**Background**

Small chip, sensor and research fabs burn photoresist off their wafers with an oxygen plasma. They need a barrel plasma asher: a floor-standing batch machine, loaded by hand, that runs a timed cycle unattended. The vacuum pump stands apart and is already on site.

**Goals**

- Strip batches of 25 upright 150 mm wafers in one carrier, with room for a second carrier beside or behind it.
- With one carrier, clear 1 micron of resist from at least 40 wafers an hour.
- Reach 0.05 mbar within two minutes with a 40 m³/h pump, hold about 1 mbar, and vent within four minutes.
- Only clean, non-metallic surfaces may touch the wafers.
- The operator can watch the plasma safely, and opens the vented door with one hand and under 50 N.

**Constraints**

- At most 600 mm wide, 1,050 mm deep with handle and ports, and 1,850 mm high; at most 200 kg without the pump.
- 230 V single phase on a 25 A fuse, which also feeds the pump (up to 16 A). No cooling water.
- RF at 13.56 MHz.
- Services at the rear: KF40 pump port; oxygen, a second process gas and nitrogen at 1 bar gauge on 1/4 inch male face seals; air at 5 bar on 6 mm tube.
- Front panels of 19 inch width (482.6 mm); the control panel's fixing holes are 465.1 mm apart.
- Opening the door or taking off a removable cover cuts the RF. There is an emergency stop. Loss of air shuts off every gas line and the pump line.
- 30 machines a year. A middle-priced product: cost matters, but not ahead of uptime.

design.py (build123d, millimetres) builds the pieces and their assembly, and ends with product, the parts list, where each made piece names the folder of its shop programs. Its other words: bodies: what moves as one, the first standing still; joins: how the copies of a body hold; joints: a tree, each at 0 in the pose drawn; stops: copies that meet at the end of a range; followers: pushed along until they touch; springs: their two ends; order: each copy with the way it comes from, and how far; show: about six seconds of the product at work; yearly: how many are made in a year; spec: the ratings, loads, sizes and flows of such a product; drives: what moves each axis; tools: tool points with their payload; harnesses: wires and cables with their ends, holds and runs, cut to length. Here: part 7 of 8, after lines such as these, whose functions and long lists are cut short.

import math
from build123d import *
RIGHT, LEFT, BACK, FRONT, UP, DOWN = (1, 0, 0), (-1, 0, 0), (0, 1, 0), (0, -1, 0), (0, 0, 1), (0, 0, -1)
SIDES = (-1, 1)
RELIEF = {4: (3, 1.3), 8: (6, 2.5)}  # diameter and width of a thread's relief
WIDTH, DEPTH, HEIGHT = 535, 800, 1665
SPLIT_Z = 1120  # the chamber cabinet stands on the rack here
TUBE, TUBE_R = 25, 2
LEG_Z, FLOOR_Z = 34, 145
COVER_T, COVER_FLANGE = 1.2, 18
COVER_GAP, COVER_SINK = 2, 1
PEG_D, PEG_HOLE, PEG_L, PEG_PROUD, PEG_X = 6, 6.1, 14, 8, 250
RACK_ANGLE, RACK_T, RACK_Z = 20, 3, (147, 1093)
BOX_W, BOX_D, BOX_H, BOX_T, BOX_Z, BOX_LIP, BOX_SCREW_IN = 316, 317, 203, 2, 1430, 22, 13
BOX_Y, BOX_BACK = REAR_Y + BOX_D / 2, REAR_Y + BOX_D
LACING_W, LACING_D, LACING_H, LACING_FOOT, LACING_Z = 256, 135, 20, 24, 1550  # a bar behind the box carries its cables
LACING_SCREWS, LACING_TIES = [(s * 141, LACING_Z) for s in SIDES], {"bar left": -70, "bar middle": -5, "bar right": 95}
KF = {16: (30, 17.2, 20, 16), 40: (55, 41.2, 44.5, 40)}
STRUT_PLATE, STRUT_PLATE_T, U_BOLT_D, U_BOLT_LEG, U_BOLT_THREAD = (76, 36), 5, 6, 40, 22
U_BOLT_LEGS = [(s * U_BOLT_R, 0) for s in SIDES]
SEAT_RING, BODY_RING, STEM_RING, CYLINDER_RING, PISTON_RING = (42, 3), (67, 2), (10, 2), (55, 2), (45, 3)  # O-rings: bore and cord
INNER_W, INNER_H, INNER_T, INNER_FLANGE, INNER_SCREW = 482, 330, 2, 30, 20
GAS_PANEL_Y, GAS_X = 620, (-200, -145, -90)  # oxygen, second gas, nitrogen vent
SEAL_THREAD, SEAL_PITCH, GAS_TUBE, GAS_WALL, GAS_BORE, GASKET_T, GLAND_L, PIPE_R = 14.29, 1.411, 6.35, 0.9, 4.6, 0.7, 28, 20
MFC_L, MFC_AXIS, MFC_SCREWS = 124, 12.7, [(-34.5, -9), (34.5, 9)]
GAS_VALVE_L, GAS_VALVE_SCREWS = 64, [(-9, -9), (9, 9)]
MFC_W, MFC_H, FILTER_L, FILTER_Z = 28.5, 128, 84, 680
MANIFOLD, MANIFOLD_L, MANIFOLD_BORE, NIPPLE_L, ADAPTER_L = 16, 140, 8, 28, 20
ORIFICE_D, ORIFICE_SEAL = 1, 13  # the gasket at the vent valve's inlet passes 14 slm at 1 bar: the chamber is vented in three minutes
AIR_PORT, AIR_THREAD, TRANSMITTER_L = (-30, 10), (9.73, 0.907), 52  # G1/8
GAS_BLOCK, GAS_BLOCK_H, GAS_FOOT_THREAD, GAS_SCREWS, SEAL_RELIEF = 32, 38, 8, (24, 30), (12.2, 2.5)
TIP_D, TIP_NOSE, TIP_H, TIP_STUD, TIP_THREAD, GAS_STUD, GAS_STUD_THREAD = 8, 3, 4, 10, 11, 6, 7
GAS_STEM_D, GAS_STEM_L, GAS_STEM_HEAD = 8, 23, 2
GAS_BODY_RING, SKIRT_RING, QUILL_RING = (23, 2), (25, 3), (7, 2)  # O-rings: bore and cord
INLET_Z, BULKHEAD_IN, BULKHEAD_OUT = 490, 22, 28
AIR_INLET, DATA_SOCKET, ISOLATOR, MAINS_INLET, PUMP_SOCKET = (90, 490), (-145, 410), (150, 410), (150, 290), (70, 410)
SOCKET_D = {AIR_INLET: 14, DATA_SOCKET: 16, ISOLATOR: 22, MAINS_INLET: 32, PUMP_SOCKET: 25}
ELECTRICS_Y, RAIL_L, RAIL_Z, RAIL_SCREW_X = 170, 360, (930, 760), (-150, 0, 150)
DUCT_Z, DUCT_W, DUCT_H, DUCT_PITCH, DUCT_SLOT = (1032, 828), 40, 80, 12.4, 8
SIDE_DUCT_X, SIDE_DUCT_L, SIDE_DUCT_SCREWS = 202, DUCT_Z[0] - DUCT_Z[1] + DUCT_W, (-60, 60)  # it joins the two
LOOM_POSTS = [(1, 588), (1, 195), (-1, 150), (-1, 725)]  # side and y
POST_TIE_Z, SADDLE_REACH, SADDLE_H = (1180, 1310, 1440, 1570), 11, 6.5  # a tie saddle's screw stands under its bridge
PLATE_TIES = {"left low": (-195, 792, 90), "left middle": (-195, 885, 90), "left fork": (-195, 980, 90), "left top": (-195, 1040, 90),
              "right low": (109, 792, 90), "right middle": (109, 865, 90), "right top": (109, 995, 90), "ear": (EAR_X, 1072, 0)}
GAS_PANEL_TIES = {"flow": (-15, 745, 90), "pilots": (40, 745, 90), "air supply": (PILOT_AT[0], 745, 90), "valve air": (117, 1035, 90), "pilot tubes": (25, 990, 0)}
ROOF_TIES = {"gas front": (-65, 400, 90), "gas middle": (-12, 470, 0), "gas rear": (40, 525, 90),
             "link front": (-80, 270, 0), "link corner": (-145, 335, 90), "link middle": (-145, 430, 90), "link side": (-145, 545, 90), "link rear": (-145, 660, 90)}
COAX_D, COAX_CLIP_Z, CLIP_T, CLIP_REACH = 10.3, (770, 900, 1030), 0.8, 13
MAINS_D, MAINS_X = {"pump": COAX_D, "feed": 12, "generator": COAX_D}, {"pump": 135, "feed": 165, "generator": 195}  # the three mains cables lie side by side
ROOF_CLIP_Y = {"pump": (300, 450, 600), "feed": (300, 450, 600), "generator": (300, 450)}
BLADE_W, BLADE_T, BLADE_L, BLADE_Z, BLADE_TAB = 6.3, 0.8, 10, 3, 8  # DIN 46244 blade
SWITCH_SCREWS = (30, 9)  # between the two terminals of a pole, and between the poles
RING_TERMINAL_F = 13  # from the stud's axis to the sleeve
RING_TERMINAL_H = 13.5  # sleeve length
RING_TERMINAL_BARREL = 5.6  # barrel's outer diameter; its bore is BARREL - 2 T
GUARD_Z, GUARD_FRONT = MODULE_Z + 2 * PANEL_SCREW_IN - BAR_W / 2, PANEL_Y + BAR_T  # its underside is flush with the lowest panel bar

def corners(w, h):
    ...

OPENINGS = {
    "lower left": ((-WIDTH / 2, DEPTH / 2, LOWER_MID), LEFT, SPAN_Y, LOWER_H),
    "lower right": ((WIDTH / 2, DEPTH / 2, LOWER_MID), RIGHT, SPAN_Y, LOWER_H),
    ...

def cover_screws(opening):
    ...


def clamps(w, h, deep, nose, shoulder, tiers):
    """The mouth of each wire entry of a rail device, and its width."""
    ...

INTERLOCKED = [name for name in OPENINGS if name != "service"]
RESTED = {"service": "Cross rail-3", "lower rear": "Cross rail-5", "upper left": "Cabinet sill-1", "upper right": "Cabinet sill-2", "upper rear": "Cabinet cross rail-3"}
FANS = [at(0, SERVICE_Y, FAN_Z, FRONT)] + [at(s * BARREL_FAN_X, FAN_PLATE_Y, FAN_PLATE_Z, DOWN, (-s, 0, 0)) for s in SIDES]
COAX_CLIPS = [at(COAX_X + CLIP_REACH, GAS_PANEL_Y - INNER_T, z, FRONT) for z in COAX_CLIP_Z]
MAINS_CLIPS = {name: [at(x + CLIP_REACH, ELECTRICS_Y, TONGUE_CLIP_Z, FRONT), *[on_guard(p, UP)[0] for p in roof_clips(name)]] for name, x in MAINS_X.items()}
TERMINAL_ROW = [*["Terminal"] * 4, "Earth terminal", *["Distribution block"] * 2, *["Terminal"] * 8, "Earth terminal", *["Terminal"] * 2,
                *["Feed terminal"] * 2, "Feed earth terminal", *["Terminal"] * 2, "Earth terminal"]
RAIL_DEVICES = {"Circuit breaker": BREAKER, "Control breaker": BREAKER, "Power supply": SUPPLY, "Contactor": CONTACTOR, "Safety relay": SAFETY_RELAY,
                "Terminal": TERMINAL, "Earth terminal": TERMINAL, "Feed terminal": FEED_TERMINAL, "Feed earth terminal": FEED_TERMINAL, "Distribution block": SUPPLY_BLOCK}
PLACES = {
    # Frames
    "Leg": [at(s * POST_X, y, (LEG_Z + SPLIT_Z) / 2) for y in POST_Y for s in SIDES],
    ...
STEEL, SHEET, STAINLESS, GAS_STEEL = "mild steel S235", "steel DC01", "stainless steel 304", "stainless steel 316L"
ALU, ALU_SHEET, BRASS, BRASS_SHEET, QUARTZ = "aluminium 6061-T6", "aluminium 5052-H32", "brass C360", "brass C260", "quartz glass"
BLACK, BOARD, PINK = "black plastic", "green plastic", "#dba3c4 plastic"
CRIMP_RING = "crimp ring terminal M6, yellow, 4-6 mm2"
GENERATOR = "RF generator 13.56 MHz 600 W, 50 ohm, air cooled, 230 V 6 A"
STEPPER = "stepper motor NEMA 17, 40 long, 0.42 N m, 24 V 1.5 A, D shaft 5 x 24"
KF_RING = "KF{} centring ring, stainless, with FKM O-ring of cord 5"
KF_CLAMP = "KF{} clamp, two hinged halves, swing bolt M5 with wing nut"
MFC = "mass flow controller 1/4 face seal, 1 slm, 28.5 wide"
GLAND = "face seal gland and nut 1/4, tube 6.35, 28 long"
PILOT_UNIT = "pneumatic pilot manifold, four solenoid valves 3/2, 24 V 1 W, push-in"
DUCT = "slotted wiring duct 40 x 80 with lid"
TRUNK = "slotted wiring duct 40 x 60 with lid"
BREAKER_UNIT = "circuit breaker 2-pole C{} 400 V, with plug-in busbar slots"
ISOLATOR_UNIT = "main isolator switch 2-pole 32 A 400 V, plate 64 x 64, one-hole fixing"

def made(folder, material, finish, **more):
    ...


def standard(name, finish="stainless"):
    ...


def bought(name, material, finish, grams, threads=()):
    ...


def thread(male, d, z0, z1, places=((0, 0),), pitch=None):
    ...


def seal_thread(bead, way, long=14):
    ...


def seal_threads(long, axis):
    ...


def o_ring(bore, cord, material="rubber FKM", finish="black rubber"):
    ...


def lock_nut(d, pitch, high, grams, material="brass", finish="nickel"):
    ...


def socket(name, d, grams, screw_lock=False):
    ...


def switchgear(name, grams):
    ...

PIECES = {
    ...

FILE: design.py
    "Pipe U-bolt": bought("U-bolt pipe clamp M6 for a tube of 44.5", STAINLESS, "stainless", 35, thread(True, U_BOLT_D, U_BOLT_LEG - U_BOLT_THREAD, U_BOLT_LEG, U_BOLT_LEGS)),
    "U-bolt nut": standard("ISO4032 M6"),
    "KF40 ring": bought(KF_RING.format(40), STAINLESS, "stainless", 6),
    "KF40 seal": bought(KF_RING.format(40), "rubber FKM", "black rubber", 5.4),
    "KF40 clamp": bought(KF_CLAMP.format(40), "aluminium", "aluminium", 33),
    "KF40 clamp bolt": bought(KF_CLAMP.format(40), "zinc steel", "zinc steel", 14),
    "KF16 ring": bought(KF_RING.format(16), STAINLESS, "stainless", 2.5),
    "KF16 seal": bought(KF_RING.format(16), "rubber FKM", "black rubber", 2.6),
    "KF16 clamp": bought(KF_CLAMP.format(16), "aluminium", "aluminium", 22),
    "KF16 clamp bolt": bought(KF_CLAMP.format(16), "zinc steel", "zinc steel", 14),
    "Gauge tee": bought("vacuum pipe fitting tee KF16", STAINLESS, "stainless", 122),
    "Capacitance gauge": bought("capacitance gauge KF16, 10 mbar", STAINLESS, "grey paint", 337),
    "Vacuum switch": bought("vacuum switch KF16, two contacts: one closes under 360 mbar, one at atmosphere, 24 V 1 A", STAINLESS, "stainless", 150),
    # Gas and air
    "Gas panel": made("gas_panel", ALU_SHEET, "aluminium"),
    "Inner plate screw": standard("ISO4762 M5x8"),
    "Flow controller block": bought(MFC, "stainless steel 316", "stainless", 436, seal_threads(MFC_L, MFC_AXIS) + thread(False, 4, 0, 6, MFC_SCREWS)),
    "Flow controller case": bought(MFC, "aluminium sheet and electronics", "grey paint", 300),
    "Flow controller screw": standard("ISO4762 M4x6"),
    "Gas valve body": made("gas_valve_body", GAS_STEEL, "stainless", threads=[t for s in SIDES for t in seal_thread(s * GAS_VALVE_L / 2, -s, (GAS_VALVE_L - GAS_BLOCK) / 2 - SEAL_RELIEF[1])]),
    "Gas body seal": o_ring(*GAS_BODY_RING),
    "Gas valve tip": made("gas_valve_tip", "PCTFE", "white plastic", threads=thread(True, 4, TIP_H + RELIEF[4][1], TIP_H + TIP_STUD)),
    "Gas valve stem": made("gas_valve_stem", GAS_STEEL, "stainless", threads=thread(False, 4, -GAS_STEM_HEAD, TIP_THREAD - GAS_STEM_HEAD) + thread(True, 4, GAS_STEM_L + RELIEF[4][1], GAS_STEM_L + GAS_STUD)),
    "Gas bellows": made("gas_bellows", GAS_STEEL, "stainless"),
    "Gas bonnet": made("gas_bonnet", GAS_STEEL, "stainless"),
    "Gas bonnet seal": o_ring(*SKIRT_RING, "rubber NBR"),
    "Gas piston": made("gas_piston", "brass C360", "brass", threads=thread(False, 4, 0, GAS_STUD_THREAD)),
    "Gas rod seal": o_ring(*STEM_RING, "rubber NBR"),
    "Gas piston seal": o_ring(*SKIRT_RING, "rubber NBR"),
    "Quill seal": o_ring(*QUILL_RING, "rubber NBR"),
    "Gas valve spring": made("gas_valve_spring", "spring steel", "blackened steel"),
    "Gas valve cylinder": made("gas_valve_cylinder", ALU, "blue anodised"),
    "Actuator screw": standard("ISO4762 M4x60"),
    "Gas valve screw": standard("ISO4762 M5x8"),
    "Gas filter": bought("gas filter 3 nm, 1/4 male face seals, 84 long, 15 slm", "stainless steel 316", "stainless", 111, seal_thread(FILTER_L / 2, -1) + seal_thread(-FILTER_L / 2, 1)),
    "Seal gasket": bought("metal seal gasket 1/4 face seal", "stainless steel 316", "silver", 0.5),
    "Orifice gasket": bought("metal seal gasket 1/4 face seal with a flow orifice of 1.0", "stainless steel 316", "silver", 0.6),
    "Seal gland": bought(GLAND, "stainless steel 316", "stainless", 8),
    "Seal nut": bought(GLAND, "stainless steel 316", "silver", 25, thread(False, SEAL_THREAD, -12.4, -1, pitch=SEAL_PITCH)),
    "Inlet pipe": made("inlet_pipe", GAS_STEEL, "stainless"),
    "Vent pipe": made("vent_pipe", GAS_STEEL, "stainless"),
    "Feed pipe": made("feed_pipe", GAS_STEEL, "stainless"),
    "Gas flange": bought("vacuum weld flange KF16 to tube 6.35", "stainless steel 316", "stainless", 28),
    "Gas manifold": made("gas_manifold", GAS_STEEL, "stainless"),
    "Manifold plug": made("manifold_plug", GAS_STEEL, "stainless"),
    "Outlet nipple": bought("face seal 1/4 male weld connector", "stainless steel 316", "stainless", 28, seal_thread(NIPPLE_L, -1)),
    "Gas bulkhead": bought("face seal 1/4 male bulkhead weld connector", "stainless steel 316", "stainless", 50, seal_thread(BULKHEAD_OUT, -1, BULKHEAD_OUT)),
    "Bulkhead nut": lock_nut(SEAL_THREAD, SEAL_PITCH, 5, 6, "stainless steel 316", "stainless"),
    "Pilot base": bought(PILOT_UNIT, "aluminium", "aluminium", 190, [dict(male=False, d=AIR_THREAD[0], pitch=AIR_THREAD[1], to=[AIR_PORT[0], -10, AIR_PORT[1]], **{"from": [AIR_PORT[0], -20, AIR_PORT[1]]})]),
    "Pilot solenoid": bought(PILOT_UNIT, "pa6 over copper", BLACK, 45),
    "Pilot screw": standard("ISO4762 M4x25"),
    "Pilot nut": standard("CLINCH M4"),
    "Air transmitter": bought("pressure transmitter G1/8, 10 bar, 24 V, 0 to 10 V", STAINLESS, "stainless", 45, thread(True, AIR_THREAD[0], 0, -8, pitch=AIR_THREAD[1])),
    "Air inlet": bought("push-in bulkhead union 6 mm, M14 x 1", "brass", "nickel", 22, thread(True, SOCKET_D[AIR_INLET], -24, 0, pitch=1)),
    "Air inlet nut": lock_nut(SOCKET_D[AIR_INLET], 1, 5, 4),
    # Electrics
    "Electrics plate": made("electrics_plate", "galvanised steel DX51D", "zinc steel"),
    "DIN rail": bought("top-hat rail 35 x 7.5, 360 long", "zinc steel", "zinc steel", 120),
    "Wire duct": bought(DUCT, "PVC", "grey plastic", 110),
    "Duct lid": bought(DUCT, "PVC", "grey plastic", 35),
    "Side duct": bought(DUCT, "PVC", "grey plastic", 70),
    "Side duct lid": bought(DUCT, "PVC", "grey plastic", 24),
    "Rail screw": standard("ISO7045 M4x8"),
    "Rail nut": standard("CLINCH M4"),
    "Loom duct": bought(TRUNK, "PVC", "grey plastic", 70),
    "Loom duct lid": bought(TRUNK, "PVC", "grey plastic", 26),
    "Cable clip": bought("P-clip for a cable of 10, band 12, M4", STAINLESS, "stainless", 5),
    "Feed cable clip": bought("P-clip for a cable of 12, band 12, M4", STAINLESS, "stainless", 5.5),
    "Clip screw": standard("ISO7045 M4x8"),
    "Clip nut": standard("CLINCH M4"),
    "Tie mount": bought("self-adhesive cable tie mount 19 x 19", "pa6", "white plastic", 1.2),
    "Tie saddle": bought("screw-on cable tie mount 23 x 12, M4, heat-stabilised, 105 C", "pa6", BLACK, 1),
    "Tie saddle screw": standard("ISO7045 M4x8"),
    "Loom screw": standard("ISO7045 M4x8"),
    "Loom nut": standard("CLINCH M4"),
    "Circuit breaker": switchgear(BREAKER_UNIT.format(16), 135),
    "Circuit breaker lever": bought(BREAKER_UNIT.format(16), "pa6", BLACK, 2),
    "Control breaker": switchgear(BREAKER_UNIT.format(4), 135),
    "Control breaker lever": bought(BREAKER_UNIT.format(4), "pa6", BLACK, 2),
    "Comb busbar": bought("insulated plug-in comb busbar, 2-pole, 6 pins, 10 mm2, 63 A", "copper", "light grey plastic", 45),
    "Power supply": switchgear("power supply for 35 mm rail, 230 V to 24 V 5 A 120 W", 432),
    "Contactor": switchgear("contactor for 35 mm rail, 3-pole 25 A with auxiliary contacts 2 NO + 1 NC (mirror), coil 24 V DC", 254),
    "Safety relay": switchgear("safety relay for 35 mm rail, 24 V, two channels, monitored manual reset, 3 NO", 193),
    "Terminal": switchgear("feed-through terminal for 35 mm rail, 4 mm2, 32 A", 8.7),
    "Earth terminal": dict(switchgear("earth terminal block 4 mm2, its foot bonded to the rail", 21), finish="#8fb020 plastic"),
    "Feed terminal": switchgear("feed-through terminal for 35 mm rail, 6 mm2, 41 A", 13),
    "Feed earth terminal": dict(switchgear("earth terminal block 6 mm2, its foot bonded to the rail", 23), finish="#8fb020 plastic"),
    "Distribution block": switchgear("distribution terminal block for 35 mm rail, 8 joined clamps, 2.5 mm2, 24 A", 36),
    "End clamp": switchgear("end clamp for 35 mm rail", 8),
    "Earth stud": standard("ISO4017 M6x25", "brass"),
    "Earth washer": bought("toothed lock washer 6.4 x 11", "spring steel", "zinc steel", 0.3),
    "Earth nut": standard("ISO4032 M6", "brass"),
    "Earth blade": bought("earthing blade 6.3 x 0.8 for welding", "steel", "nickel", 0.9),
    "Ring terminal": bought(CRIMP_RING, "copper, tinned", "tin", 1.87),
    "Ring terminal sleeve": bought(CRIMP_RING, "pvc", "yellow plastic", 0.19),
    "Earth screw": standard("ISO4762 M6x12"),
    "Isolator plate": bought(ISOLATOR_UNIT, "ABS", "yellow plastic", 25, thread(True, SOCKET_D[ISOLATOR], -12, 0, pitch=1.5)),
    "Isolator knob": bought(ISOLATOR_UNIT, "pa6", "red plastic", 16),
    "Isolator body": bought(ISOLATOR_UNIT, "PA6-GF30 V0", BLACK, 170, thread(False, SOCKET_D[ISOLATOR], -13, -COVER_T, pitch=1.5)),
    "Mains inlet": socket("round mains inlet 2P+E 250 V 32 A, clamps for 6 mm2", SOCKET_D[MAINS_INLET], 60),
    "Mains inlet nut": lock_nut(SOCKET_D[MAINS_INLET], 1.5, 5, 27),
    "Pump socket": socket("round panel socket 2P+E 250 V 25 A, clamps for 4 mm2", SOCKET_D[PUMP_SOCKET], 35),
    "Pump socket nut": lock_nut(SOCKET_D[PUMP_SOCKET], 1.5, 5, 12),
    "Data socket": socket("round panel socket 5-pole, serial link", SOCKET_D[DATA_SOCKET], 15),
    "Data socket nut": lock_nut(SOCKET_D[DATA_SOCKET], 1.5, 5, 4.7),
}


# How they are joined

def named(name, *numbers):
    """These copies of a piece, or all."""
    return [f"{name}-{k}" for k in numbers or range(1, len(PLACES[name]) + 1)]


def share(name, k, among=2):
    """The copies that belong to the k-th of several like groups."""
    each = len(PLACES[name]) // among
    return named(name)[(k - 1) * each:k * each]


def place_of(copy):
    name, _, number = copy.rpartition("-")
    return PLACES[name][int(number) - 1]


def joined(copies, others, how, count=1):
    """Each copy is joined to the nearest of the others."""
    return [[a, b, how] for a in copies for b in sorted(others, key=lambda b: (place_of(a).position - place_of(b).position).length)[:count]]


TABS = named("Corner tab") + named("Switch tab")
RACK_TABS = [c for c in TABS if place_of(c).position.Z < SPLIT_Z]
CABINET_TABS = [c for c in TABS if c not in RACK_TABS]
ROOF_TABS = [c for c in TABS if place_of(c).position.Z > HEIGHT - TUBE + 0.5]
PUMP_LINE = ["Valve body-1", "Throttle body-1", "Bellows hose-1", "Vacuum elbow-1"]
KF_PAIRS = {40: [("Exhaust stub-1", "Valve stub-1"), *zip(PUMP_LINE, PUMP_LINE[1:])],
            16: [("Port stub-1", "Gas flange-1")] + [("Gauge tee-1", c) for c in ("Port stub-2", "Capacitance gauge-1", "Vacuum switch-1")]}
COVERS = [*named("Lower side cover"), "Lower rear cover-1", *named("Upper side cover"), "Upper rear cover-1", "Top cover-1"]  # in the order of INTERLOCKED
BONDED = dict(zip(named("Earth blade"), COVERS + named("Switch tab") + ["Bearer-1", "Top side rail-1", "Cabinet sill-1"]))
CABINET_BLADES = [c for c, on in BONDED.items() if on in CABINET_TABS + named("Cabinet sill")]
RACK_BLADES = [c for c, on in BONDED.items() if on not in COVERS and c not in CABINET_BLADES]
BACK_NUTS = named("Match clinch nut", 3, 4)
RACK_RAILS = ["Left rack rail-1", "Right rack rail-1"]

JOINS = [
    # MIG, in a jig
    *joined(named("Cross rail", 1, 2, 3, 4, 5) + named("Bottom side rail") + named("Top side rail") + named("Bearer"), named("Leg"), "weld", 2),
    *joined(named("Foot plate") + RACK_RAILS + RACK_TABS, named("Leg"), "weld"),
    *joined(named("Valve rail"), named("Top side rail"), "weld", 2),
    *joined(named("Panel bar"), RACK_RAILS, "weld", 2),
    *joined(named("Floor tray"), named("Bottom side rail") + named("Cross rail", 1, 3), "weld", 4),
    *joined(named("Cover peg"), named("Bottom side rail"), "weld"),
    *[[c, rail, "weld"] for k, rail in enumerate(RESTED.values(), 1) for c in share("Cover rest", k, len(RESTED))],
    *joined(["Valve rail-1", "Strut plate-1"], ["Pipe strut-1"], "weld"),
    *joined(["Cabinet cross rail-1", "Cross rail-6"], ["Fan plate-1"], "weld"),
    *joined(named("Cabinet cross rail") + named("Cabinet sill") + named("Cabinet side rail"), named("Cabinet post"), "weld", 2),
    *joined(named("Cross rail", 6), named("Cabinet sill"), "weld", 2),
    *joined([c for c in CABINET_TABS if c not in ROOF_TABS] + named("Chamber lug"), named("Cabinet post"), "weld"),
    *joined(ROOF_TABS, named("Cabinet side rail"), "weld"),
    ["Saddle-1", "Cross rail-6", "weld"],
    *joined(named("Loom post"), named("Cabinet sill") + named("Cabinet side rail"), "weld", 2),
    # Spot or tack welds, made before the powder coat; the blades are masked
    *[[c, on, "weld"] for c, on in BONDED.items()],
    # TIG; the chamber's seams lie on the vacuum side and are dressed flush; its sealing face and grooves are cut after welding
    *joined(["Front plate-1", "Rear plate-1"], ["Barrel-1"], "weld"),
    *joined(named("Exhaust stub") + named("Port stub"), ["Rear plate-1"], "weld"),
    *joined(["Exhaust cap-1", "Exhaust flange-1"], ["Exhaust tube-1"], "weld"),
    *joined(named("Shelf channel") + ["Electrode half-2"], ["Electrode half-1"], "weld"),
    *joined(["Vacuum elbow-1", "Pump flange-1", "Pump plate-1"], ["Pump pipe-1"], "weld"),
    ["Valve stub-1", "Valve body-1", "weld"],
    # Micro-plasma edge welds, lip to lip between copper chill rings; an ordinary arc would burn the diaphragms
    ["Stem bellows-1", "Bellows flange-1", "weld"],
    *joined(named("Gas bellows"), named("Gas bonnet"), "weld"),
    # Orbital welds of the gas lines
    *joined(named("Gas bulkhead") + named("Seal gland", 1, 2, 3), named("Inlet pipe"), "weld"),
    *joined(named("Seal gland", 4, 5, 11, 12), named("Seal gland", 7, 8, 9, 10), "weld"),
    *joined(named("Seal gland", 6, 13), ["Vent pipe-1"], "weld"),
    *joined(named("Seal gland", 14, 15, 16) + named("Manifold plug") + named("Outlet nipple"), ["Gas manifold-1"], "weld"),
    *joined(["Seal gland-17", "Gas flange-1"], ["Feed pipe-1"], "weld"),
    # Fused in the flame, in a graphite jig
    *joined(named("Boat rod") + named("Boat runner"), named("Boat end"), "weld", 2),
    *joined(named("Boat runner"), ["Boat stop-1"], "weld"),
    *joined(named("Wafer"), named("Boat rod", 1, 2), "rests", 2),
    # Soft soldered in a comb jig
    *joined(named("Rotor vane"), named("Rotor shaft"), "solder"),
    *joined(named("Stator vane"), named("Stator rod"), "solder", 2),
    *joined(named("Coil lug"), named("Stator rod"), "solder"),
    *joined(named("Strip nut"), RACK_RAILS, "press"),
    *joined(named("Tray nut") + named("Guard nut"), ["Floor tray-1"], "press"),
    *[[c, f"Card carrier-{k}", "press"] for k in (1, 2, 3, 4) for c in share("Carrier nut", k, 4) + share("Card standoff", k, 4)],
    *joined([c for c in named("Match clinch nut") if c not in BACK_NUTS], ["Match chassis-1"], "press"),
    *joined(BACK_NUTS + named("Detector standoff") + named("Lacing bar nut"), ["Match back-1"], "press"),
    *joined(named("Pilot nut") + named("Loom nut"), ["Gas panel-1"], "press"),
    *joined(named("Rail nut"), ["Electrics plate-1"], "press"),
    *joined(named("Rotor bush"), named("Capacitor cheek"), "press"),
    ["Throttle bush-1", "Throttle body-1", "press"],
    ["Spindle bearing inner-1", "Throttle spindle-1", "press"],  # the outer ring slides into the body, and the yoke shuts it in
    ["Stem bush-1", "Bonnet-1", "press"],
    *joined(named("Catch magnet"), ["Front plate-1"], "glue"),
    *joined(named("Clip nut"), ["Bay guard-1"], "press"),
    *joined(named("Tie mount"), ["Control strip-1"], "glue"),  # by their adhesive pads
    *[["Comb busbar-1", c, "press"] for c in named("Circuit breaker") + named("Control breaker")],  # into their sprung busbar slots
    *joined(named("Hanger cap"), ["Electrode rod-1"], "clamp"),
    ["Pipe U-bolt-1", "Pump pipe-1", "clamp"],
    ["Cover pull-1", "Top cover-1", "snap"],
    *[[c, flange, "clamp"] for size, pairs in KF_PAIRS.items() for k, pair in enumerate(pairs, 1) for flange in pair for c in share(f"KF{size} clamp", k, len(pairs))],
    *[[c, f"DIN rail-{k}", "clamp"] for k in (1, 2) for c in share("End clamp", k)],
]


# Order of assembly

def put(copies, way=None, travel=40):
    return [dict(put=[copies] if isinstance(copies, str) else copies, **({"from": list(way), "travel": travel} if way else {}))]


def each(copies, way, travel=40):
    return [step for c in copies for step in put(c, way, travel)]


def led(copies, *path):
    return [dict(put=[copies] if isinstance(copies, str) else copies, path=[list(p) for p in path])]


def fit(copies, travel=30, sense=1):
    """Screws, nuts and the like go in along their own axes."""
    ways = {}
    for c in named(copies) if isinstance(copies, str) else copies:
        ways.setdefault(tuple(round(sense * v, 4) + 0 for v in Plane(place_of(c)).z_dir), []).append(c)
    return [step for way, same in ways.items() for step in put(same, way, travel)]


def reach_in(copies, travel, *path):
    """As fit, for those that are brought to their axes through an opening."""
    return [step for c in (named(copies) if isinstance(copies, str) else copies) for step in led(c, [round(travel * v, 2) + 0 for v in Plane(place_of(c)).z_dir], *path)]


def group(name, *steps):
    return [dict(group=name, steps=[s for some in steps for s in some])]


def gland(k):
    return [f"Seal gland-{k}", f"Seal nut-{k}"]


def gaskets(*seals):
    return ["Orifice gasket-1" if k == ORIFICE_SEAL else f"Seal gasket-{k - (k > ORIFICE_SEAL)}" for k in seals]


def kf_ring(size, k, way):
    return put([f"KF{size} ring-{k}", f"KF{size} seal-{k}"], way, 20)


def from_the_side(copies, travel):
    """In at the nearer side of the rack, between its bearers, and up to their places."""
    return [step for c in copies for step in reach_in([c], travel, (0, 0, -120), (math.copysign(260, place_of(c).position.X), 0, 0))]


def kf_clamp(size, k, *path):
    """The halves close from both sides, and the bolt swings into their lugs."""
    halves = named(f"KF{size} clamp", 2 * k - 1, 2 * k)
    ways = [Plane(place_of(c)).y_dir for c in halves] + [Plane(place_of(halves[0])).x_dir]
    return [step for c, way in zip(halves + [f"KF{size} clamp bolt-{k}"], ways) for step in led(c, [round(v * 0.7 * KF[size][0]) for v in way], *path)]


def screws_of(opening):
    return [c for c, name in zip(named("Cover screw"), (n for n in OPENINGS for _ in cover_screws(n))) if name == opening]


def switches(name):
    return [dict(step, put=[c, c.replace("-", " plunger-")]) for c in named(name) for step in fit([c], 25, -1)]


def bonded_cover(k, *steps):
    return group(f"cover {k}", put(COVERS[k - 1]), fit([f"Earth blade-{k}"], 10), *steps)


def ring_terminal(k):
    return fit([f"Ring terminal-{k}", f"Ring terminal sleeve-{k}"])


def fan(k):
    return fit([f"Fan {name}-{k}" for name in ("frame", "rotor", "plug")]) + fit([f"Fan guard-{k}"]) + fit(share("Fan screw", k, len(FANS)), 40) + fit(share("Fan nut", k, len(FANS)))


def earth_stud(k):
    first, second, third = (fit([f"Earth washer-{n}"]) + fit([f"Earth nut-{n}"]) for n in (k, 2 * k + 1, 2 * k + 2))
    return fit([f"Earth stud-{k}"]) + first + ring_terminal(2 * k - 1) + second + ring_terminal(2 * k) + third


def sensor(k):
    """The inner nut is held to the wall, and the sensor is screwed into it."""
    return put(f"Sensor nut-{2 * k - 1}", (LEFT, RIGHT, UP)[k - 1], 100) + fit([f"Travel sensor-{k}"], 40) + fit([f"Sensor nut-{2 * k}"], 40)


def vanes_of(name, k):
    return [c for c in named(name) if place_of(c).position.X * SIDES[k - 1] > 0]


def capacitor(k):
    front, rear = share("Capacitor cheek", k)
    strap, vanes = ("Angle strap-1", "Output strap-1")[k - 1], vanes_of("Stator vane", k)
    rods, washers, screws = (share(f"Stator {name}", k) for name in ("rod", "washer", "screw"))
    rotor_hub, motor_hub = share("Coupling hub", k)
    return [
        *group(f"rotor {k}", put(f"Rotor shaft-{k}"), each(vanes_of("Rotor vane", k), FRONT, 200)),
        *group(f"front cheek {k}", put(front), fit(share("Rotor bush", k)[:1]), put(f"Wiper-{k}", FRONT), put(strap, FRONT),
               *(fit([f"{name}-{k}"]) for name in ("Wiper screw", "Wiper washer", "Cheek disc spring", "Wiper nut"))),
        *group(f"rear cheek {k}", put(rear), fit(share("Rotor bush", k)[1:])),
        *group(f"capacitor {k}", put(vanes[0]), put(rods, FRONT, 150), each(vanes[1:], FRONT, 200), put(f"Coil lug-{k}", (BACK, FRONT)[k - 1], 150),
               put(f"@rotor {k}", UP, 80), put(f"@front cheek {k}", FRONT), fit(washers[:2]), fit(screws[:2]), put(f"@rear cheek {k}", BACK, 60),
               put("Angle strap-2", BACK) if k == 1 else [], fit(washers[2:]), fit(screws[2:]),
               put(rotor_hub, BACK), fit(share("Coupling set screw", k)[:1], 15), put(f"Insulating coupling-{k}", BACK)),
        *group(f"motor hub {k}", put(motor_hub), put(f"Travel flag-{k}", BACK), fit(share("Flag screw", k))),
    ]


def gas_valve(k):
    def along(*names):
        return [step for name in names for step in fit([f"{name}-{k}"], 60)]

    return [
        *group(f"gas stem {k}", put(f"Gas valve stem-{k}"), along("Gas bellows", "Gas bonnet", "Gas bonnet seal"), put(f"Gas valve tip-{k}", FRONT)),
        *group(f"gas piston {k}", put(f"Gas piston-{k}"), along("Gas piston seal", "Quill seal"), put(f"Gas rod seal-{k}", FRONT)),
        *group(f"gas insert {k}", put(f"@gas stem {k}"), put(f"@gas piston {k}", BACK)),
        *group(f"gas valve {k}", put(f"Gas valve body-{k}"), along("Gas body seal"), put(f"@gas insert {k}", BACK),
               along("Gas valve spring", "Gas valve cylinder"), fit(share("Actuator screw", k, 3), 70), fit([f"Air fitting-{k + 1}"])),
    ]


def gas_line(k):
    """Valve, flow controller (the vent line has a plain pipe) and filter, from the top down."""
    def seal(number, part):
        return put(gaskets(number), DOWN) + put(part, DOWN)

    valve = put(f"@gas valve {k}")
    if k == 3:
        return [*group("vent link", put("Vent pipe-1"), put(gland(6), DOWN), put(gland(13), UP)), *group("gas line 3", valve, seal(13, "@vent link"), seal(6, "Gas filter-3"))]
    return [
        *group(f"upper link {k}", put(gland(10 + k)), put(gland(8 + k), DOWN)),
        *group(f"lower link {k}", put(gland(6 + k)), put(gland(3 + k), DOWN)),
        *group(f"gas line {k}", valve, seal(10 + k, f"@upper link {k}"), seal(8 + k, [f"Flow controller block-{k}", f"Flow controller case-{k}"]),
               seal(6 + k, f"@lower link {k}"), seal(3 + k, f"Gas filter-{k}")),
    ]


def module(k, plate, card):
    return [
        *group(f"module {k}", put(f"Card carrier-{k}"), fit(share("Carrier nut", k, 4)), fit(share("Card standoff", k, 4), sense=-1), put(f"{card}-1", RIGHT),
               fit(share("Card screw", k, 4)), put(plate, FRONT), fit(share("Carrier screw", k, 4))),
        *put(f"@module {k}", FRONT, 200),
    ]


def unit(name):
    return [c for piece, entry in PIECES.items() if entry.get("bought") == name for c in named(piece)]


ORDER = [
    # The rack is welded, coated and stood on its feet
    *put("Floor tray-1"), *fit("Tray nut"), *fit("Guard nut"), *put("Cross rail-1", FRONT), *put("Cross rail-3", BACK), *put("Bottom side rail-1", LEFT), *put("Bottom side rail-2", RIGHT),
    *put(named("Leg", 1, 3), LEFT), *put(named("Leg", 2, 4), RIGHT), *put("Cross rail-2", FRONT), *put(named("Cross rail", 4, 5), BACK),
    *put(named("Top side rail"), UP), *put("Valve rail-1", UP), *each(["Pipe strut-1", "Strut plate-1"], FRONT, 450),
    *put(named("Bearer", 1, 2), LEFT), *put(named("Bearer", 3, 4), RIGHT),
    *[step for k, rail in enumerate(RACK_RAILS, 1) for step in group(f"rack rail {k}", put(rail), fit(share("Strip nut", k))) + put(f"@rack rail {k}", FRONT, 60)],
    *put(named("Panel bar"), FRONT), *put(named("Foot plate"), DOWN), *fit("Cover peg"), *fit(named("Cover rest")[:4], 10), *fit(RACK_TABS), *reach_in(RACK_BLADES, 10),
    *[step for k in (1, 2, 3, 4) for step in group(f"foot {k}", put([f"Foot base-{k}", f"Foot stud-{k}"]), put(f"Foot nut-{k}", UP)) + put(f"@foot {k}", DOWN)],
    # Electrics plate and gas panel
    *group("electrics", put("Electrics plate-1"), fit("Rail nut"), fit("DIN rail"), fit("Wire duct"), fit(named("Rail screw")[:-2], 100),
           each(["End clamp-1", *[[c, c.replace("-", " lever-")] for c in named("Circuit breaker") + named("Control breaker")],
                 "Power supply-1", *named("Contactor", 1, 2), "Safety relay-1", "Contactor-3", "End clamp-2"], RIGHT, 450),
           led("Comb busbar-1", (0, 0, -15), (0, -150, 0)),
           each(["End clamp-3", *[f"{name}-{TERMINAL_ROW[:k].count(name)}" for k, name in enumerate(TERMINAL_ROW, 1)], "End clamp-4"], RIGHT, 450),
           fit("Side duct"), fit(named("Rail screw")[-2:], 100), earth_stud(1), fit("Duct lid"), fit("Side duct lid")),
    *put("@electrics", UP, 450), *fit(share("Inner plate screw", 1)),
    *[step for k in (1, 2, 3) for step in gas_valve(k) + gas_line(k)],
    *group("manifold", put("Gas manifold-1"), fit("Manifold plug"), fit("Outlet nipple"), *(put(gland(k), DOWN) for k in (14, 15, 16))),
    *group("pilots", put(unit(PILOT_UNIT)), fit("Air transmitter")),
    *group("gas panel", put("Gas panel-1"), fit("Pilot nut"), fit("Loom nut"), each([f"@gas line {k}" for k in (1, 2, 3)], BACK, 150),
           fit("Flow controller screw"), fit("Gas valve screw"), fit(gaskets(14, 15, 16)), put("@manifold", UP), put("@pilots", BACK), fit("Pilot screw")),
    *put("@gas panel", UP, 520), *fit(share("Inner plate screw", 2)),
    # The cabinet's frame is welded and bolted on
    *group("cabinet frame", put("Cabinet cross rail-1"), put("Cabinet post-1", LEFT), put("Cabinet post-2", RIGHT), put("Cabinet cross rail-2", UP),
           put(named("Cabinet sill") + named("Cabinet side rail"), BACK), each(named("Cabinet cross rail", 3, 4) + named("Cabinet post", 3, 4), BACK),
           put("Cross rail-6", DOWN), put("Saddle-1", UP), put("Fan plate-1", UP), fit("Loom post"), fit("Chamber lug", 40, -1),
           put(named("Cover rest", 5, 6), LEFT), put(named("Cover rest", 7, 8), RIGHT), put(named("Cover rest", 9, 10), BACK), fit(CABINET_TABS), reach_in(CABINET_BLADES, 10), fan(2), fan(3)),
    *put("@cabinet frame", UP, 100), *fit("Frame bolt", 70), *led(named("Frame nut")[::2], (0, 0, -40), (-60, 0, 0)), *led(named("Frame nut")[1::2], (0, 0, -40), (60, 0, 0)),
    *switches("Cover switch"), *fit("Cover switch nut"), *fit("Tie saddle", 15), *fit("Tie saddle screw"),
    # Matching network
    *capacitor(1), *capacitor(2),
    *group("match back", put("Match back-1"), fit(BACK_NUTS), fit("Lacing bar nut"), fit("Detector standoff", sense=-1)),
    *group("match", put("Match chassis-1"), fit(named("Match clinch nut", 1, 2, 11), 10), reach_in(named("Match clinch nut", *range(5, 11)), 10, (0, 0, 30), (350, 0, 0)),
           put("@match back", BACK), fit("Match back screw"), put("Match jack-1", FRONT), fit("Match jack nut"),
           fit("Match socket"), fit("Match socket nut"), put("Detector board-1", FRONT), fit("Detector screw"), put("Fixed capacitor-1", UP), fit(["Strap screw-3"]),
           *(put([f"Match motor-{k}", f"Match motor shaft-{k}"], BACK) for k in (1, 2)), reach_in("Match motor screw", 20, (0, 0, 100), (300, 0, 0)),
           *(led(f"@motor hub {k}", (0, -30, 0), (s * 160, 0, 0)) for k, s in zip((1, 2), SIDES)),
           *(led(f"@capacitor {k}", (0, -16, 0), (0, 0, BOX_LIP), (s * 160, 0, 0)) for k, s in zip((1, 2), SIDES)), fit("Cheek screw"), fit(named("Strap screw", 1, 2), 15),
           fit(named("Coupling set screw", 2, 4), 15), sensor(1), sensor(2)),
    # Chamber
    *group("exhaust tube", put("Exhaust tube-1"), put("Exhaust cap-1", FRONT), put("Exhaust flange-1", BACK)),
    *group("feedthrough", put("Feedthrough stud-1"), put("Electrode rod-1", FRONT), put("Collar seal-1", BACK, 90), put("Feedthrough bush-1", BACK, 90)),
    *group("electrode", put("Electrode half-1"), put("Electrode half-2", UP), put(named("Shelf channel"), FRONT, 210), put(named("Hanger block"), UP), fit("Hanger screw"),
           fit("Ceramic pillar"), fit("Pillar screw", 15), fit("Pillar shoe"), put("@feedthrough", UP), put(named("Hanger cap"), UP), fit("Hanger cap screw")),
    *group("chamber", put("Barrel-1"), put("Front plate-1", FRONT), put("Rear plate-1", BACK), put(named("Exhaust stub") + named("Port stub"), BACK),
           put("@exhaust tube", FRONT, 250), fit("Exhaust screw", 250), put("Feedthrough seal-1", FRONT, 250), put("@electrode", FRONT, 320),
           fit("Feedthrough spacer", 60), fit("Feedthrough washer", 40), fit("Feedthrough spring", 40), fit("Feedthrough nut", 40), fit("Catch magnet"), fit("Door switch nut"), switches("Door switch"),
           fit("Thermostat"), fit("Thermostat screw"), fit(["Earth washer-7"]), ring_terminal(5), fit(["Earth washer-8"]), fit("Earth screw"),
           put("@match", BACK, 70), reach_in("Match screw", 20, (0, 0, 25), (300, 0, 0)), fit("Output screw", 15), put("Coil-1", UP, 180),
           *(reach_in([f"Coil set screw-{k}"], 10, (0, -23 * s, 0), (0, 0, 200)) for k, s in zip((1, 2), SIDES)), put("Match lid-1", UP, 230), fit("Lid screw", 15)),
    *put("@chamber", FRONT, 670), *fit("Chamber screw"), *fit("Hinge block"), *fit("Hinge screw"), *fit("RF gasket"), *fit("Door seal"),
    # Vacuum line and gauges
    *group("spindle", put("Throttle spindle-1"), each(named("Spindle seal"), RIGHT, 50), put(["Spindle bearing outer-1", "Spindle bearing inner-1"], RIGHT)),
    *group("throttle", put("Throttle body-1"), put("Throttle bush-1", RIGHT, 80), put("@spindle", RIGHT, 80), put("Throttle disc-1", UP, 50), fit("Disc screw", 50),
           put("Motor yoke-1", RIGHT), fit("Yoke screw", 15),
           led("Home collar-1", (25, 0, 0), (0, 0, 60)), fit("Collar set screw", 15), sensor(3), put("Beam coupling-1", RIGHT, 50),
           put(unit(STEPPER), RIGHT), fit("Throttle motor screw", 10), fit("Beam set screw", 15)),
    *group("poppet", put("Poppet-1"), fit("Valve stem", 50), fit("Stem bellows", 120), fit("Bellows flange", 80), put("Poppet seal-1", DOWN), fit("Ring keeper"), fit("Keeper screw")),
    *group("bonnet", put("Bonnet-1"), each(["Stem seal-1", "Stem bush-1"], DOWN), fit("Cylinder seal"), fit(["Air fitting-1"])),
    *group("piston", put("Valve piston-1"), fit("Piston seal", 60)),
    *group("actuator", put("@poppet"), each(["@bonnet", "@piston"], UP, 80), fit("Valve spring", 60), fit("Valve cylinder", 90), fit("Bonnet screw", 90)),  # the piston is tightened against the poppet's flats
    *group("angle valve", put("Valve body-1"), put("Valve stub-1", FRONT), fit("Valve body seal"), put("@actuator", UP, 80), fit("Cylinder screw", 90)),
    *kf_ring(40, 1, BACK), *put("@angle valve", BACK, 520), *kf_clamp(40, 1, (120, 0, 0), (0, 0, 60), (250, 0, 0)),
    *led(["KF40 ring-2", "KF40 seal-2"], (0, 0, -200), (350, 0, 0)), *led("@throttle", (0, 0, -200), (350, 0, 0)), *kf_clamp(40, 2, (120, 0, 0), (0, 0, 60), (250, 0, 0)),
    *led("Valve bracket-1", (-20, 0, 0), (0, 0, -200), (-260, 0, 0)),
    *[step for name, travel in (("bolt", 45), ("washer", 15), ("screw", 20), ("nut", 15)) for step in reach_in("Valve bracket " + name, travel, (0, 0, -200), (-260, 0, 0))],
    *kf_ring(40, 3, DOWN), *led("Bellows hose-1", (0, 0, -380), (320, 0, 0)), *kf_clamp(40, 3),
    *group("pump pipe", put("Pump pipe-1"), put("Pump plate-1", BACK), put("Vacuum elbow-1", FRONT), put("Pump flange-1", BACK)),
    *kf_ring(40, 4, DOWN), *led("@pump pipe", (0, 0, -60), (0, 520, 0)), *kf_clamp(40, 4), *led("Pipe U-bolt-1", (0, 0, -80), (320, 0, 0)), *fit("U-bolt nut"),
    *group("gauges", put("Gauge tee-1"), kf_ring(16, 4, DOWN), put("Vacuum switch-1", DOWN), kf_clamp(16, 4), kf_ring(16, 3, BACK), put("Capacitance gauge-1", BACK), kf_clamp(16, 3)),
    *kf_ring(16, 2, BACK), *put("@gauges", BACK, 530), *kf_clamp(16, 2, (0, 0, -150), (170, 0, 0)),
    # Gas pipes
    *group("feed pipe", put("Feed pipe-1"), put(gland(17), FRONT), put("Gas flange-1", FRONT)),
    *kf_ring(16, 1, BACK), *fit(gaskets(17)), *led("@feed pipe", (0, 13, 0), (-12, 0, 0), (0, 0, 640)), *kf_clamp(16, 1),
    *fit(gaskets(1, 2, 3)),
    *[step for k in (1, 2, 3) for step in group(f"inlet {k}", put(f"Inlet pipe-{k}"), put(gland(k), UP), put(f"Gas bulkhead-{k}", BACK)) + led(f"@inlet {k}", (0, 0, -150), (0, 200, 0))],
    # Guard, generator and service panel
    *group("guard", put("Bay guard-1"), fit("Clip nut"), *(put(f"{name}-1", DOWN) + fit(name + " nut") for name in ("Power socket", "Control socket", "RF union"))),
    *led("@guard", (0, RACK_ANGLE, 0), (-80, 0, 0), (0, 0, 10), (-500, 0, 0)), *reach_in("Guard screw", 60, (0, 0, 60), (0, -150, 0)), *fit("Guard foot screw"),
    *put(unit(GENERATOR), FRONT, 540), *led(named("Generator stay"), (0, 0, 30), (-160, 0, 0)), *fit("Stay bolt"), *put(named("Stay spacer"), UP), *fit("Stay screw", 70),
    *fit(named("Coaxial plug", 1, 3, 4)), *reach_in(["Coaxial plug-2"], 30, (-260, 0, 0)), *fit("Power plug"), *fit("Control plug"), *fit("Lacing bar", 240), *fit("Lacing bar screw"),
    *group("service panel", put("Service panel-1"), put(["Isolator plate-1", "Isolator knob-1"], BACK), put("Isolator body-1", FRONT), earth_stud(2),
           *(fit(name) + fit(name + " nut") for name in ("Air inlet", "Mains inlet", "Pump socket", "Data socket"))),
    *put("@service panel", BACK, 120), *fit(screws_of("service")), *fit("Pump plate screw"), *fit("Bulkhead nut", 40),
    # Ducts and clips; a clip is slipped over its cable first
    *from_the_side(named("Loom duct"), 30), *from_the_side(named("Loom screw"), 80),
    *from_the_side(named("Cable clip")[:len(COAX_CLIPS)], 60), *fit(named("Cable clip")[len(COAX_CLIPS):]), *fit("Feed cable clip"),
    *from_the_side(named("Clip screw")[:len(COAX_CLIPS)], 60), *fit(named("Clip screw")[len(COAX_CLIPS):]),
    # Front panels
    *module(1, "Wide module plate-1", "Match card"), *module(2, "Narrow module plate-1", "Interface card"),
    *module(3, "Narrow module plate-2", "Controller card"), *module(4, "Wide module plate-2", "Vacuum card"),
    *group("control strip", put("Control strip-1"), put("Stop disc-1", FRONT), put(["Emergency stop body-1", "Emergency stop head-1", "Emergency stop lock-1"], FRONT),
           fit("Emergency stop nut"), put("Emergency stop contacts-1", BACK), put(["Pump button body-1", "Pump on cap-1"], FRONT, 60),
           put(["Pump button body-2", "Pump off cap-1"], FRONT, 60), fit("Pump button nut", 60), fit("Tie mount", 15)),
    *put("@control strip", FRONT, 100), *fit("Strip screw"), *put("Blank module plate-1", FRONT), *put("Plain panel-1", FRONT), *fit("Panel screw"),
    *from_the_side(named("Loom duct lid"), 15),
    # Boat and door
    *group("boat", put("Boat end-1"), put(named("Boat rod"), BACK), put("Boat end-2", BACK), put(named("Boat runner"), DOWN), put("Boat stop-1", DOWN), put(named("Wafer"), UP, 120)),
    *put("@boat", FRONT, 250),

    *group("door", put("Door plate-1"), fit("Window seal"), fit("Window"), fit("Window cushion"), fit("Window retainer"), fit("UV filter"), fit("Window screen"), fit("Retainer screw"),
           fit("Door stop bar"), fit("Stop bar screw"), fit("Handle spacer"), fit("Door pan", 50), fit("Pan screw"), fit("Handle"), fit("Handle screw", 70), fit("Strike"), fit("Strike screw"), fit("Door pin")),
    *put("@door", FRONT, 60), *put(named("Hinge washer"), LEFT, 20), *fit("Hinge pin", 70), *fit("Hinge set screw", 15),
    # Covers
    *[step for k in (1, 2, 3, 4, 5) for step in bonded_cover(k)], *bonded_cover(6, fan(1)), *bonded_cover(7, fit("Cover pull")),
    *put("@cover 6", BACK, 60), *put("@cover 3", BACK), *put("@cover 4", LEFT), *put("@cover 5", RIGHT), *put("@cover 7", UP),
    *[dict(put=[f"@cover {k}"], turn=dict(at=[s * WIDTH / 2, 0, FLOOR_Z + COVER_GAP], axis=[0, s, 0], angle=3), path=[[0, 0, PEG_PROUD], [s * 60, 0, 0]]) for k, s in zip((1, 2), SIDES)],
    *fit([c for name in INTERLOCKED for c in screws_of(name)]),
]

# Wiring and air
# Supplies: 230 V 22 A, fused at 25 A in the building, from the mains inlet through the isolator and the feed terminals to a comb busbar under three breakers, all in 6 mm2;
#   24 V 5 A from the rail supply (breaker Q3, C4), its 0 V earthed; air at 5 bar from the air inlet to the pilot manifold.
# Generator, 230 V 6 A: breaker Q1 (C16), contactors K1 and K3 in series, 2.5 mm2 to the power socket in the bay's guard, and a cord of 2.5 mm2 with a C19 plug.
#   Its control cable comes from the controller through the control socket; its RF goes by coaxial cable through the union to the match.
# Pump (it stands apart), 230 V 16 A at most: breaker Q2 (C16), contactor K2, 4 mm2 to the pump socket.
# Stop button and seven cover switches: two loops, one through each of their poles, into the safety relay, which feeds the contactors' coils and the line SAFE (24 V, fused at 3 A).
# Reset: once dropped, the relay stays off until the second pole of Pump on is pressed and let go, in series with the mirror contacts of all three contactors.
# Pump buttons: from the relay through Pump off (NC) and Pump on (NO) to the coil of K2, whose auxiliary contact bridges Pump on.
#   So a first press resets and lights Pump off, and a second starts the pump and lights Pump on.
# Interlock: SAFE passes a contact of K2 and the two door switches and becomes DOOR; DOOR passes the vacuum switch and two thermostats and becomes READY.
#   SAFE feeds the motors and the vent valve, DOOR the angle valve, READY the process gas valves and the generator's enable relay.
# Controller card: 24 V in, the interlock loop, the generator's control cable and the serial link. A bus cable takes 24 V (fused at 2 A), 0 V, SAFE, DOOR, READY and RS-485 from card to card.
# Match card, by the left loom: two capacitor motors with encoders (12 V 0.6 A each), their two travel sensors and the detector, a cable each.
# Interface card, by the gas loom: two flow controllers (24 V 0.2 A each), four pilot solenoids (24 V 1 W each) and the air transmitter, a cable each.
# Vacuum card, by the right loom: throttle stepper (1.5 A) and its home sensor, capacitance gauge (24 V 0.1 A), three fans (24 V 4 W each)
#   and the vacuum switch's atmosphere contact, which ends the venting.
# Earth: inlet, the service panel's stud, feed earth terminal, the plate's stud, rack, cabinet, and a lead to each cover; the chamber has its own from the rail.
# Pilot manifold: a tube of 4 to each of the three gas valves, and one to the angle valve.
# A screen's drain wire shares a twin ferrule with 0 V at the card; at the far end it is clamped in the plug's shell, where that is of metal.

LIVE, NEUTRAL, EARTH = "mm2 brown", "mm2 light blue", "mm2 green-yellow"
CONTROL, COMMON, STOP_WIRE = "0.75 mm2 dark blue", "0.75 mm2 white", {1: "0.75 mm2 violet", 2: "0.75 mm2 grey"}
COVER_WIRE, LOOP_WIRE = {1: "0.75 mm2 silicone violet", 2: "0.75 mm2 silicone grey"}, "0.5 mm2 silicone dark blue"  # these pass the warm chamber
MAINS_MM2, MAINS_AMPS = {"feed": 6, "pump": 4, "generator": 2.5, "supply": 1.5}, {"feed": 22, "pump": 16, "generator": 6, "supply": 0.7}
CORE_COLOURS = ("white", "brown", "green", "yellow", "grey", "pink", "blue", "red")  # DIN 47100
SENSOR_COLOURS = ("brown", "blue", "black")
CODED = "coding keys, and a numbered sleeve"
UPPER_DUCT, LOWER_DUCT = DUCT_Z
ROOF_Z, SOCKET_TAIL, JACKET_PROUD = GUARD_Z + COVER_T, (0, 0, -24), 20
DEVICES = {"Q1": "Circuit breaker-1", "Q2": "Circuit breaker-2", "Q3": "Control breaker-1", "supply": "Power supply-1", "relay": "Safety relay-1",
           "L": "Feed terminal-1", "N": "Feed terminal-2", "PE": "Feed earth terminal-1", "0V": "Distribution block-1", "24V": "Distribution block-2",
           **{f"{mark}{k}": c for mark, name in (("K", "Contactor"), ("X", "Terminal"), ("PE", "Earth terminal")) for k, c in enumerate(named(name), 1)}}
MAINS_TERMINALS = {"pump": ("X13", "X14", "PE2"), "feed": ("L", "N", "PE"), "generator": ("X15", "X16", "PE3")}


def point_on(copy, x=0, y=0, z=0):
    return (place_of(copy) * Pos(x, y, z)).position


def xyz(point):
    return [round(v, 2) + 0 for v in point]


def way_on(copy, way):
    return xyz(point_on(copy, *way) - point_on(copy))


def end(copy, by, point=(0, 0, 0), out=UP, row=RIGHT, pins=None, **more):
    """Point, ways and pins are in the piece's coordinates."""
    places = {"pins": {pin: xyz(point_on(copy, *p)) for pin, p in pins.items()}} if pins else {}
    return {"on": copy, "by": by, "at": xyz(point_on(copy, *point)), "out": way_on(copy, out), "row": way_on(copy, row), **places, **more}


def card_plug(card, number):
    return dict(board=f"{card} card-1", ref=f"J{number}", keyed=CODED)


def clamp_end(name, aside=0):
    """A ferrule in a clamp of a rail device, such as K1:A1. A contactor's clamp takes two side by side, the second as K1:A1'."""
    device, clamp = name.rstrip("'").split(":")
    (x, y, z), _ = clamps(*RAIL_DEVICES[DEVICES[device].rpartition("-")[0]])[clamp]
    return end(DEVICES[device], "ferrule", (x + aside, y, z), BACK if y > 0 else FRONT)


def ring_end(k, on):
    return end(f"Ring terminal-{k}", "ring M6", (RING_TERMINAL_F + RING_TERMINAL_H, 0, RING_TERMINAL_BARREL / 2), RIGHT, UP, on=on, drawn=f"Ring terminal sleeve-{k}")


def blade_end(k):
    return end(f"Earth blade-{k}", "spade 6.3", (BLADE_L, 0, BLADE_Z), RIGHT, BACK)


def switch_end(copy, out, poles=2):
    return end(copy, "fork M3", (out[0] * SWITCH_SCREWS[0] / 2, 0, -27), out, DOWN, {pin: (x, y, -27) for pin, (x, y) in zip(("13", "14", "23", "24")[:2 * poles], corners(*SWITCH_SCREWS))})


def socket_poles(copy):
    return end(copy, "ferrule", SOCKET_TAIL, DOWN, pins={pin: (x, 0, SOCKET_TAIL[2]) for pin, x in (("L", 7), ("N", -7))})


def socket_earth(copy):
    return end(copy, "ferrule", (0, -8, SOCKET_TAIL[2]), DOWN)


def tie(copy, point, normal, along, d):
    """Round a bundle d across that lies on this point of a face."""
    return dict(tie=copy, at=xyz(Vector(*point) + Vector(*normal) * (d / 2 + 0.3)), along=list(along))


def plate_tie(name, d, face=BACK):
    x, z, angle = PLATE_TIES[name]
    return {name: tie("Electrics plate-1", (x, ELECTRICS_Y + INNER_T * (face == BACK), z), face, UP if angle else LEFT, d)}


def gas_panel_tie(name, d):
    x, z, angle = GAS_PANEL_TIES[name]
    return {name: tie("Gas panel-1", (x, GAS_PANEL_Y, z), BACK, UP if angle else LEFT, d)}


def roof_ties(d, *names):
    return {name: tie("Bay guard-1", (x, y, ROOF_Z), UP, BACK if angle else LEFT, d) for name, (x, y, angle) in ROOF_TIES.items() if name in names}


def bar_tie(name, d, face=FRONT):
    return {name: tie("Lacing bar-1", (LACING_TIES[name], BOX_BACK + LACING_D + BOX_T * (face == BACK), LACING_Z), face, RIGHT, d)}


def post_ties(post, *sizes):
    """On its four saddles, from the foot up: post 1a to post 1d."""
    return {f"post {post}{letter}": tie(c, point_on(c, SADDLE_REACH, 0, SADDLE_H), way_on(c, UP), UP, d) for letter, c, d in zip("abcd", share("Tie saddle", post, len(LOOM_POSTS)), sizes)}


def clip(place, d):
    copy = next(c for c in named("Cable clip") + named("Feed cable clip") if place_of(c) is place)
    return dict(by=copy, at=xyz(point_on(copy, -CLIP_REACH, 0, CLIP_T + d / 2)), along=way_on(copy, BACK))


def breakout(point, along, **more):
    return dict(at=xyz(point), along=xyz(Vector(*along).normalized()), **more)


def run(*via, duct=None, **more):
    return dict(via=[v if isinstance(v, (str, int, float)) else xyz(v) for v in via], **({"in": duct} if duct else {}), **more)


def fan_out(hold, lengths, **more):
    return [run(hold, long, name, **more) for name, long in lengths.items()]


def up_post(post, letters):
    """The stops and lengths from saddle to saddle."""
    return [v for letter in letters for v in (POST_TIE_Z[1] - POST_TIE_Z[0], f"post {post}{letter}")][1:]


def cable(kind, a, b, *cores, colours=CORE_COLOURS, **more):
    """A core: net, pin, pin, amps."""
    listed = [[net, str(p), str(q), colour, amps] for (net, p, q, amps), colour in zip(cores, colours)]
    return {"kind": kind, "from": a, "to": b, **({"cores": listed} if cores else {}), **more}


def sensor_cable(a, b, net, kind="3x0.25 screened cable"):
    """IEC 60947-5-2: supply on pin 1, 0 V on 3, signal on 4."""
    return cable(kind, a, b, ("VIN", 1, 1, 0.01), ("GND", 2, 3, 0.01), (net, 3, 4, 0.01), colours=SENSOR_COLOURS)


def harness(name, after, ends, runs, holds=None, wires=(), cables=()):
    return dict(name=name, after=after, ends=ends, holds=holds or {}, runs=runs, wires=[list(w) for w in wires], cables=list(cables))


def single(name, after, a, b, *via, holds=None, wire=None, kind=None, **more):
    """One wire, cable or tube from a to b."""
    return harness(name, after, dict(a=a, b=b), [run("a", *via, "b")], holds, [(wire[0], "a.1", "b.1", *wire[1:])] if wire else [], [cable(kind, "a", "b", *more.pop("cores", ()), **more)] if kind else [])


def into_duct(clamp, lane, play):
    """From a clamp through the nearest slot of its duct to a lane in it; the wire has this play in the slot."""
    (x, y, z), way = clamp["at"], clamp["out"][2]
    duct, slot = UPPER_DUCT if z > RAIL_Z[0] else LOWER_DUCT, round(x / DUCT_PITCH) * DUCT_PITCH
    aside, bend, wall, level = min(max(x, slot - play), slot + play) - x, z + 9 * way, duct - way * DUCT_W / 2, duct + lane * (1 if duct == UPPER_DUCT else -1)
    return [(x, y, bend)] * bool(aside) + [(x + aside * (level - bend) / (wall - bend), y, level)]


def ducted(a, points, b):
    """A wire between near clamps only crosses its duct; a longer one lies in it."""
    (x0, _, z), (x1, _, _) = points[0], points[-1]
    return run(a, 0, *points, b, dressed=True, duct=abs(min(x1, RAIL_L / 2) - x0) > 2 * DUCT_W and f"Wire duct-{1 + (z < RAIL_Z[0])}")


def panel_wiring(name, wires, play, over, ends=None, holds=None, runs=()):
    """Single cores, dressed into the ducts on the bench. A wire: net, from, to, size, amps and its lane. In the side duct they are one bundle, so far over the plate."""
    forks = {"side foot": LOWER_DUCT + 30, "side top": UPPER_DUCT - 30}
    holds = {**{fork: breakout((SIDE_DUCT_X, ELECTRICS_Y - over, z), UP) for fork, z in forks.items()}, **(holds or {})}
    ends, runs = dict(ends or {}), [run("side foot", forks["side top"] - forks["side foot"], "side top", duct="Side duct-1"), *runs]
    used = [clamp for wire in wires for clamp in wire[1:3] if ":" in clamp]
    ends |= {clamp: clamp_end(clamp, 2 * (clamp.endswith("'") - (clamp + "'" in used))) for clamp in used}
    for _, a, b, _, _, lane in wires:
        ways = {clamp: into_duct(ends[clamp], lane, play) for clamp in (a, b) if clamp in used}
        upper = [way[-1][2] > RAIL_Z[0] for way in ways.values()]
        if b in used and upper[0] == upper[1]:
            runs.append(ducted(a, ways[a] + ways[b][::-1], b))
            continue
        for (clamp, way), high in zip(ways.items(), upper):
            fork = "side foot" if not high else "side top" if b in used else "side mouth"
            runs.append(ducted(clamp, [*way, (*holds[fork]["at"][:2], way[-1][2])], fork))
    return harness(name, "Earth nut-4", ends, runs, holds, [(net, a + ".1", b + ".1" * (b in used), size, amps) for net, a, b, size, amps, _ in wires])


def live_and_neutral(load, net, live, neutral, lanes):
    return [(f"{pole}_{net}", *way.split(), f"{MAINS_MM2[load]} {colour}", MAINS_AMPS[load], lane) for pole, colour, way, lane in zip("LN", (LIVE, NEUTRAL), (live, neutral), lanes)]


def mains_cable(load, cores, drop, tail, far, earth):
    """From its three terminals through the clip on the plate's tongue, and along the guard's roof. Its stripped tail is sleeved, and at both ends the earth core has the most slack.
    tail: the length from the last clip, and the point and way where the jacket ends; far and earth: a length and an end."""
    holds = {f"clip {k}": clip(place, MAINS_D[load]) for k, place in enumerate(MAINS_CLIPS[load], 1)}
    near, spans = [f"{terminal}:b" for terminal in MAINS_TERMINALS[load]], [drop, *[b - a for a, b in zip(ROOF_CLIP_Y[load], ROOF_CLIP_Y[load][1:])], tail[0]]
    strips = {"head": breakout(Vector(*holds["clip 1"]["at"]) + (0, 0, JACKET_PROUD), UP, by="strip"), "tail": breakout(*tail[1:], by="strip")}
    poles = list(zip("123", (f"L_{load.upper()}", f"N_{load.upper()}", "PE"), (LIVE, NEUTRAL, EARTH), (MAINS_AMPS[load], MAINS_AMPS[load], 0)))
    return harness(
        f"{load.capitalize()} cable", named("Clip screw")[-1], {**{name: clamp_end(name) for name in near}, **strips, "far": far[1], "earth": earth[1]},
        [*fan_out("head", dict(zip(near, cores))), run("head", JACKET_PROUD, *[v for pair in zip(holds, spans) for v in pair], "tail"),
         run("tail", far[0], "far", cover="sleeve"), run("tail", earth[0], "earth")], holds,
        [(net, *way, f"{MAINS_MM2[load]} {colour}", amps) for (k, net, colour, amps), a, b in zip(poles, near, ("far.L", "far.N", "earth.1")) for way in ((f"{a}.1", f"head.{k}"), (f"tail.{k}", b))],
        [{"kind": f"3x{MAINS_MM2[load]} cable 500 V", "d": MAINS_D[load], "from": "head", "to": "tail", "cores": [[net, k, k, colour.removeprefix("mm2 "), amps] for k, net, colour, amps in poles]}])


def cover_chain(first, switches, terminals):
    """Both stop loops, from a terminal through these cover switches and back to the next terminal."""
    wires = []
    for loop, (out, back) in enumerate(terminals, 1):
        stops = [f"{out}:b.1", *[f"cover {k}.{loop}{screw}" for k in switches for screw in (3, 4)], f"{back}:b.1"]
        wires += [(f"STOP{loop}_{k}", a, b, COVER_WIRE[loop], 0.05) for k, (a, b) in enumerate(zip(stops[::2], stops[1::2]), first)]
    return wires
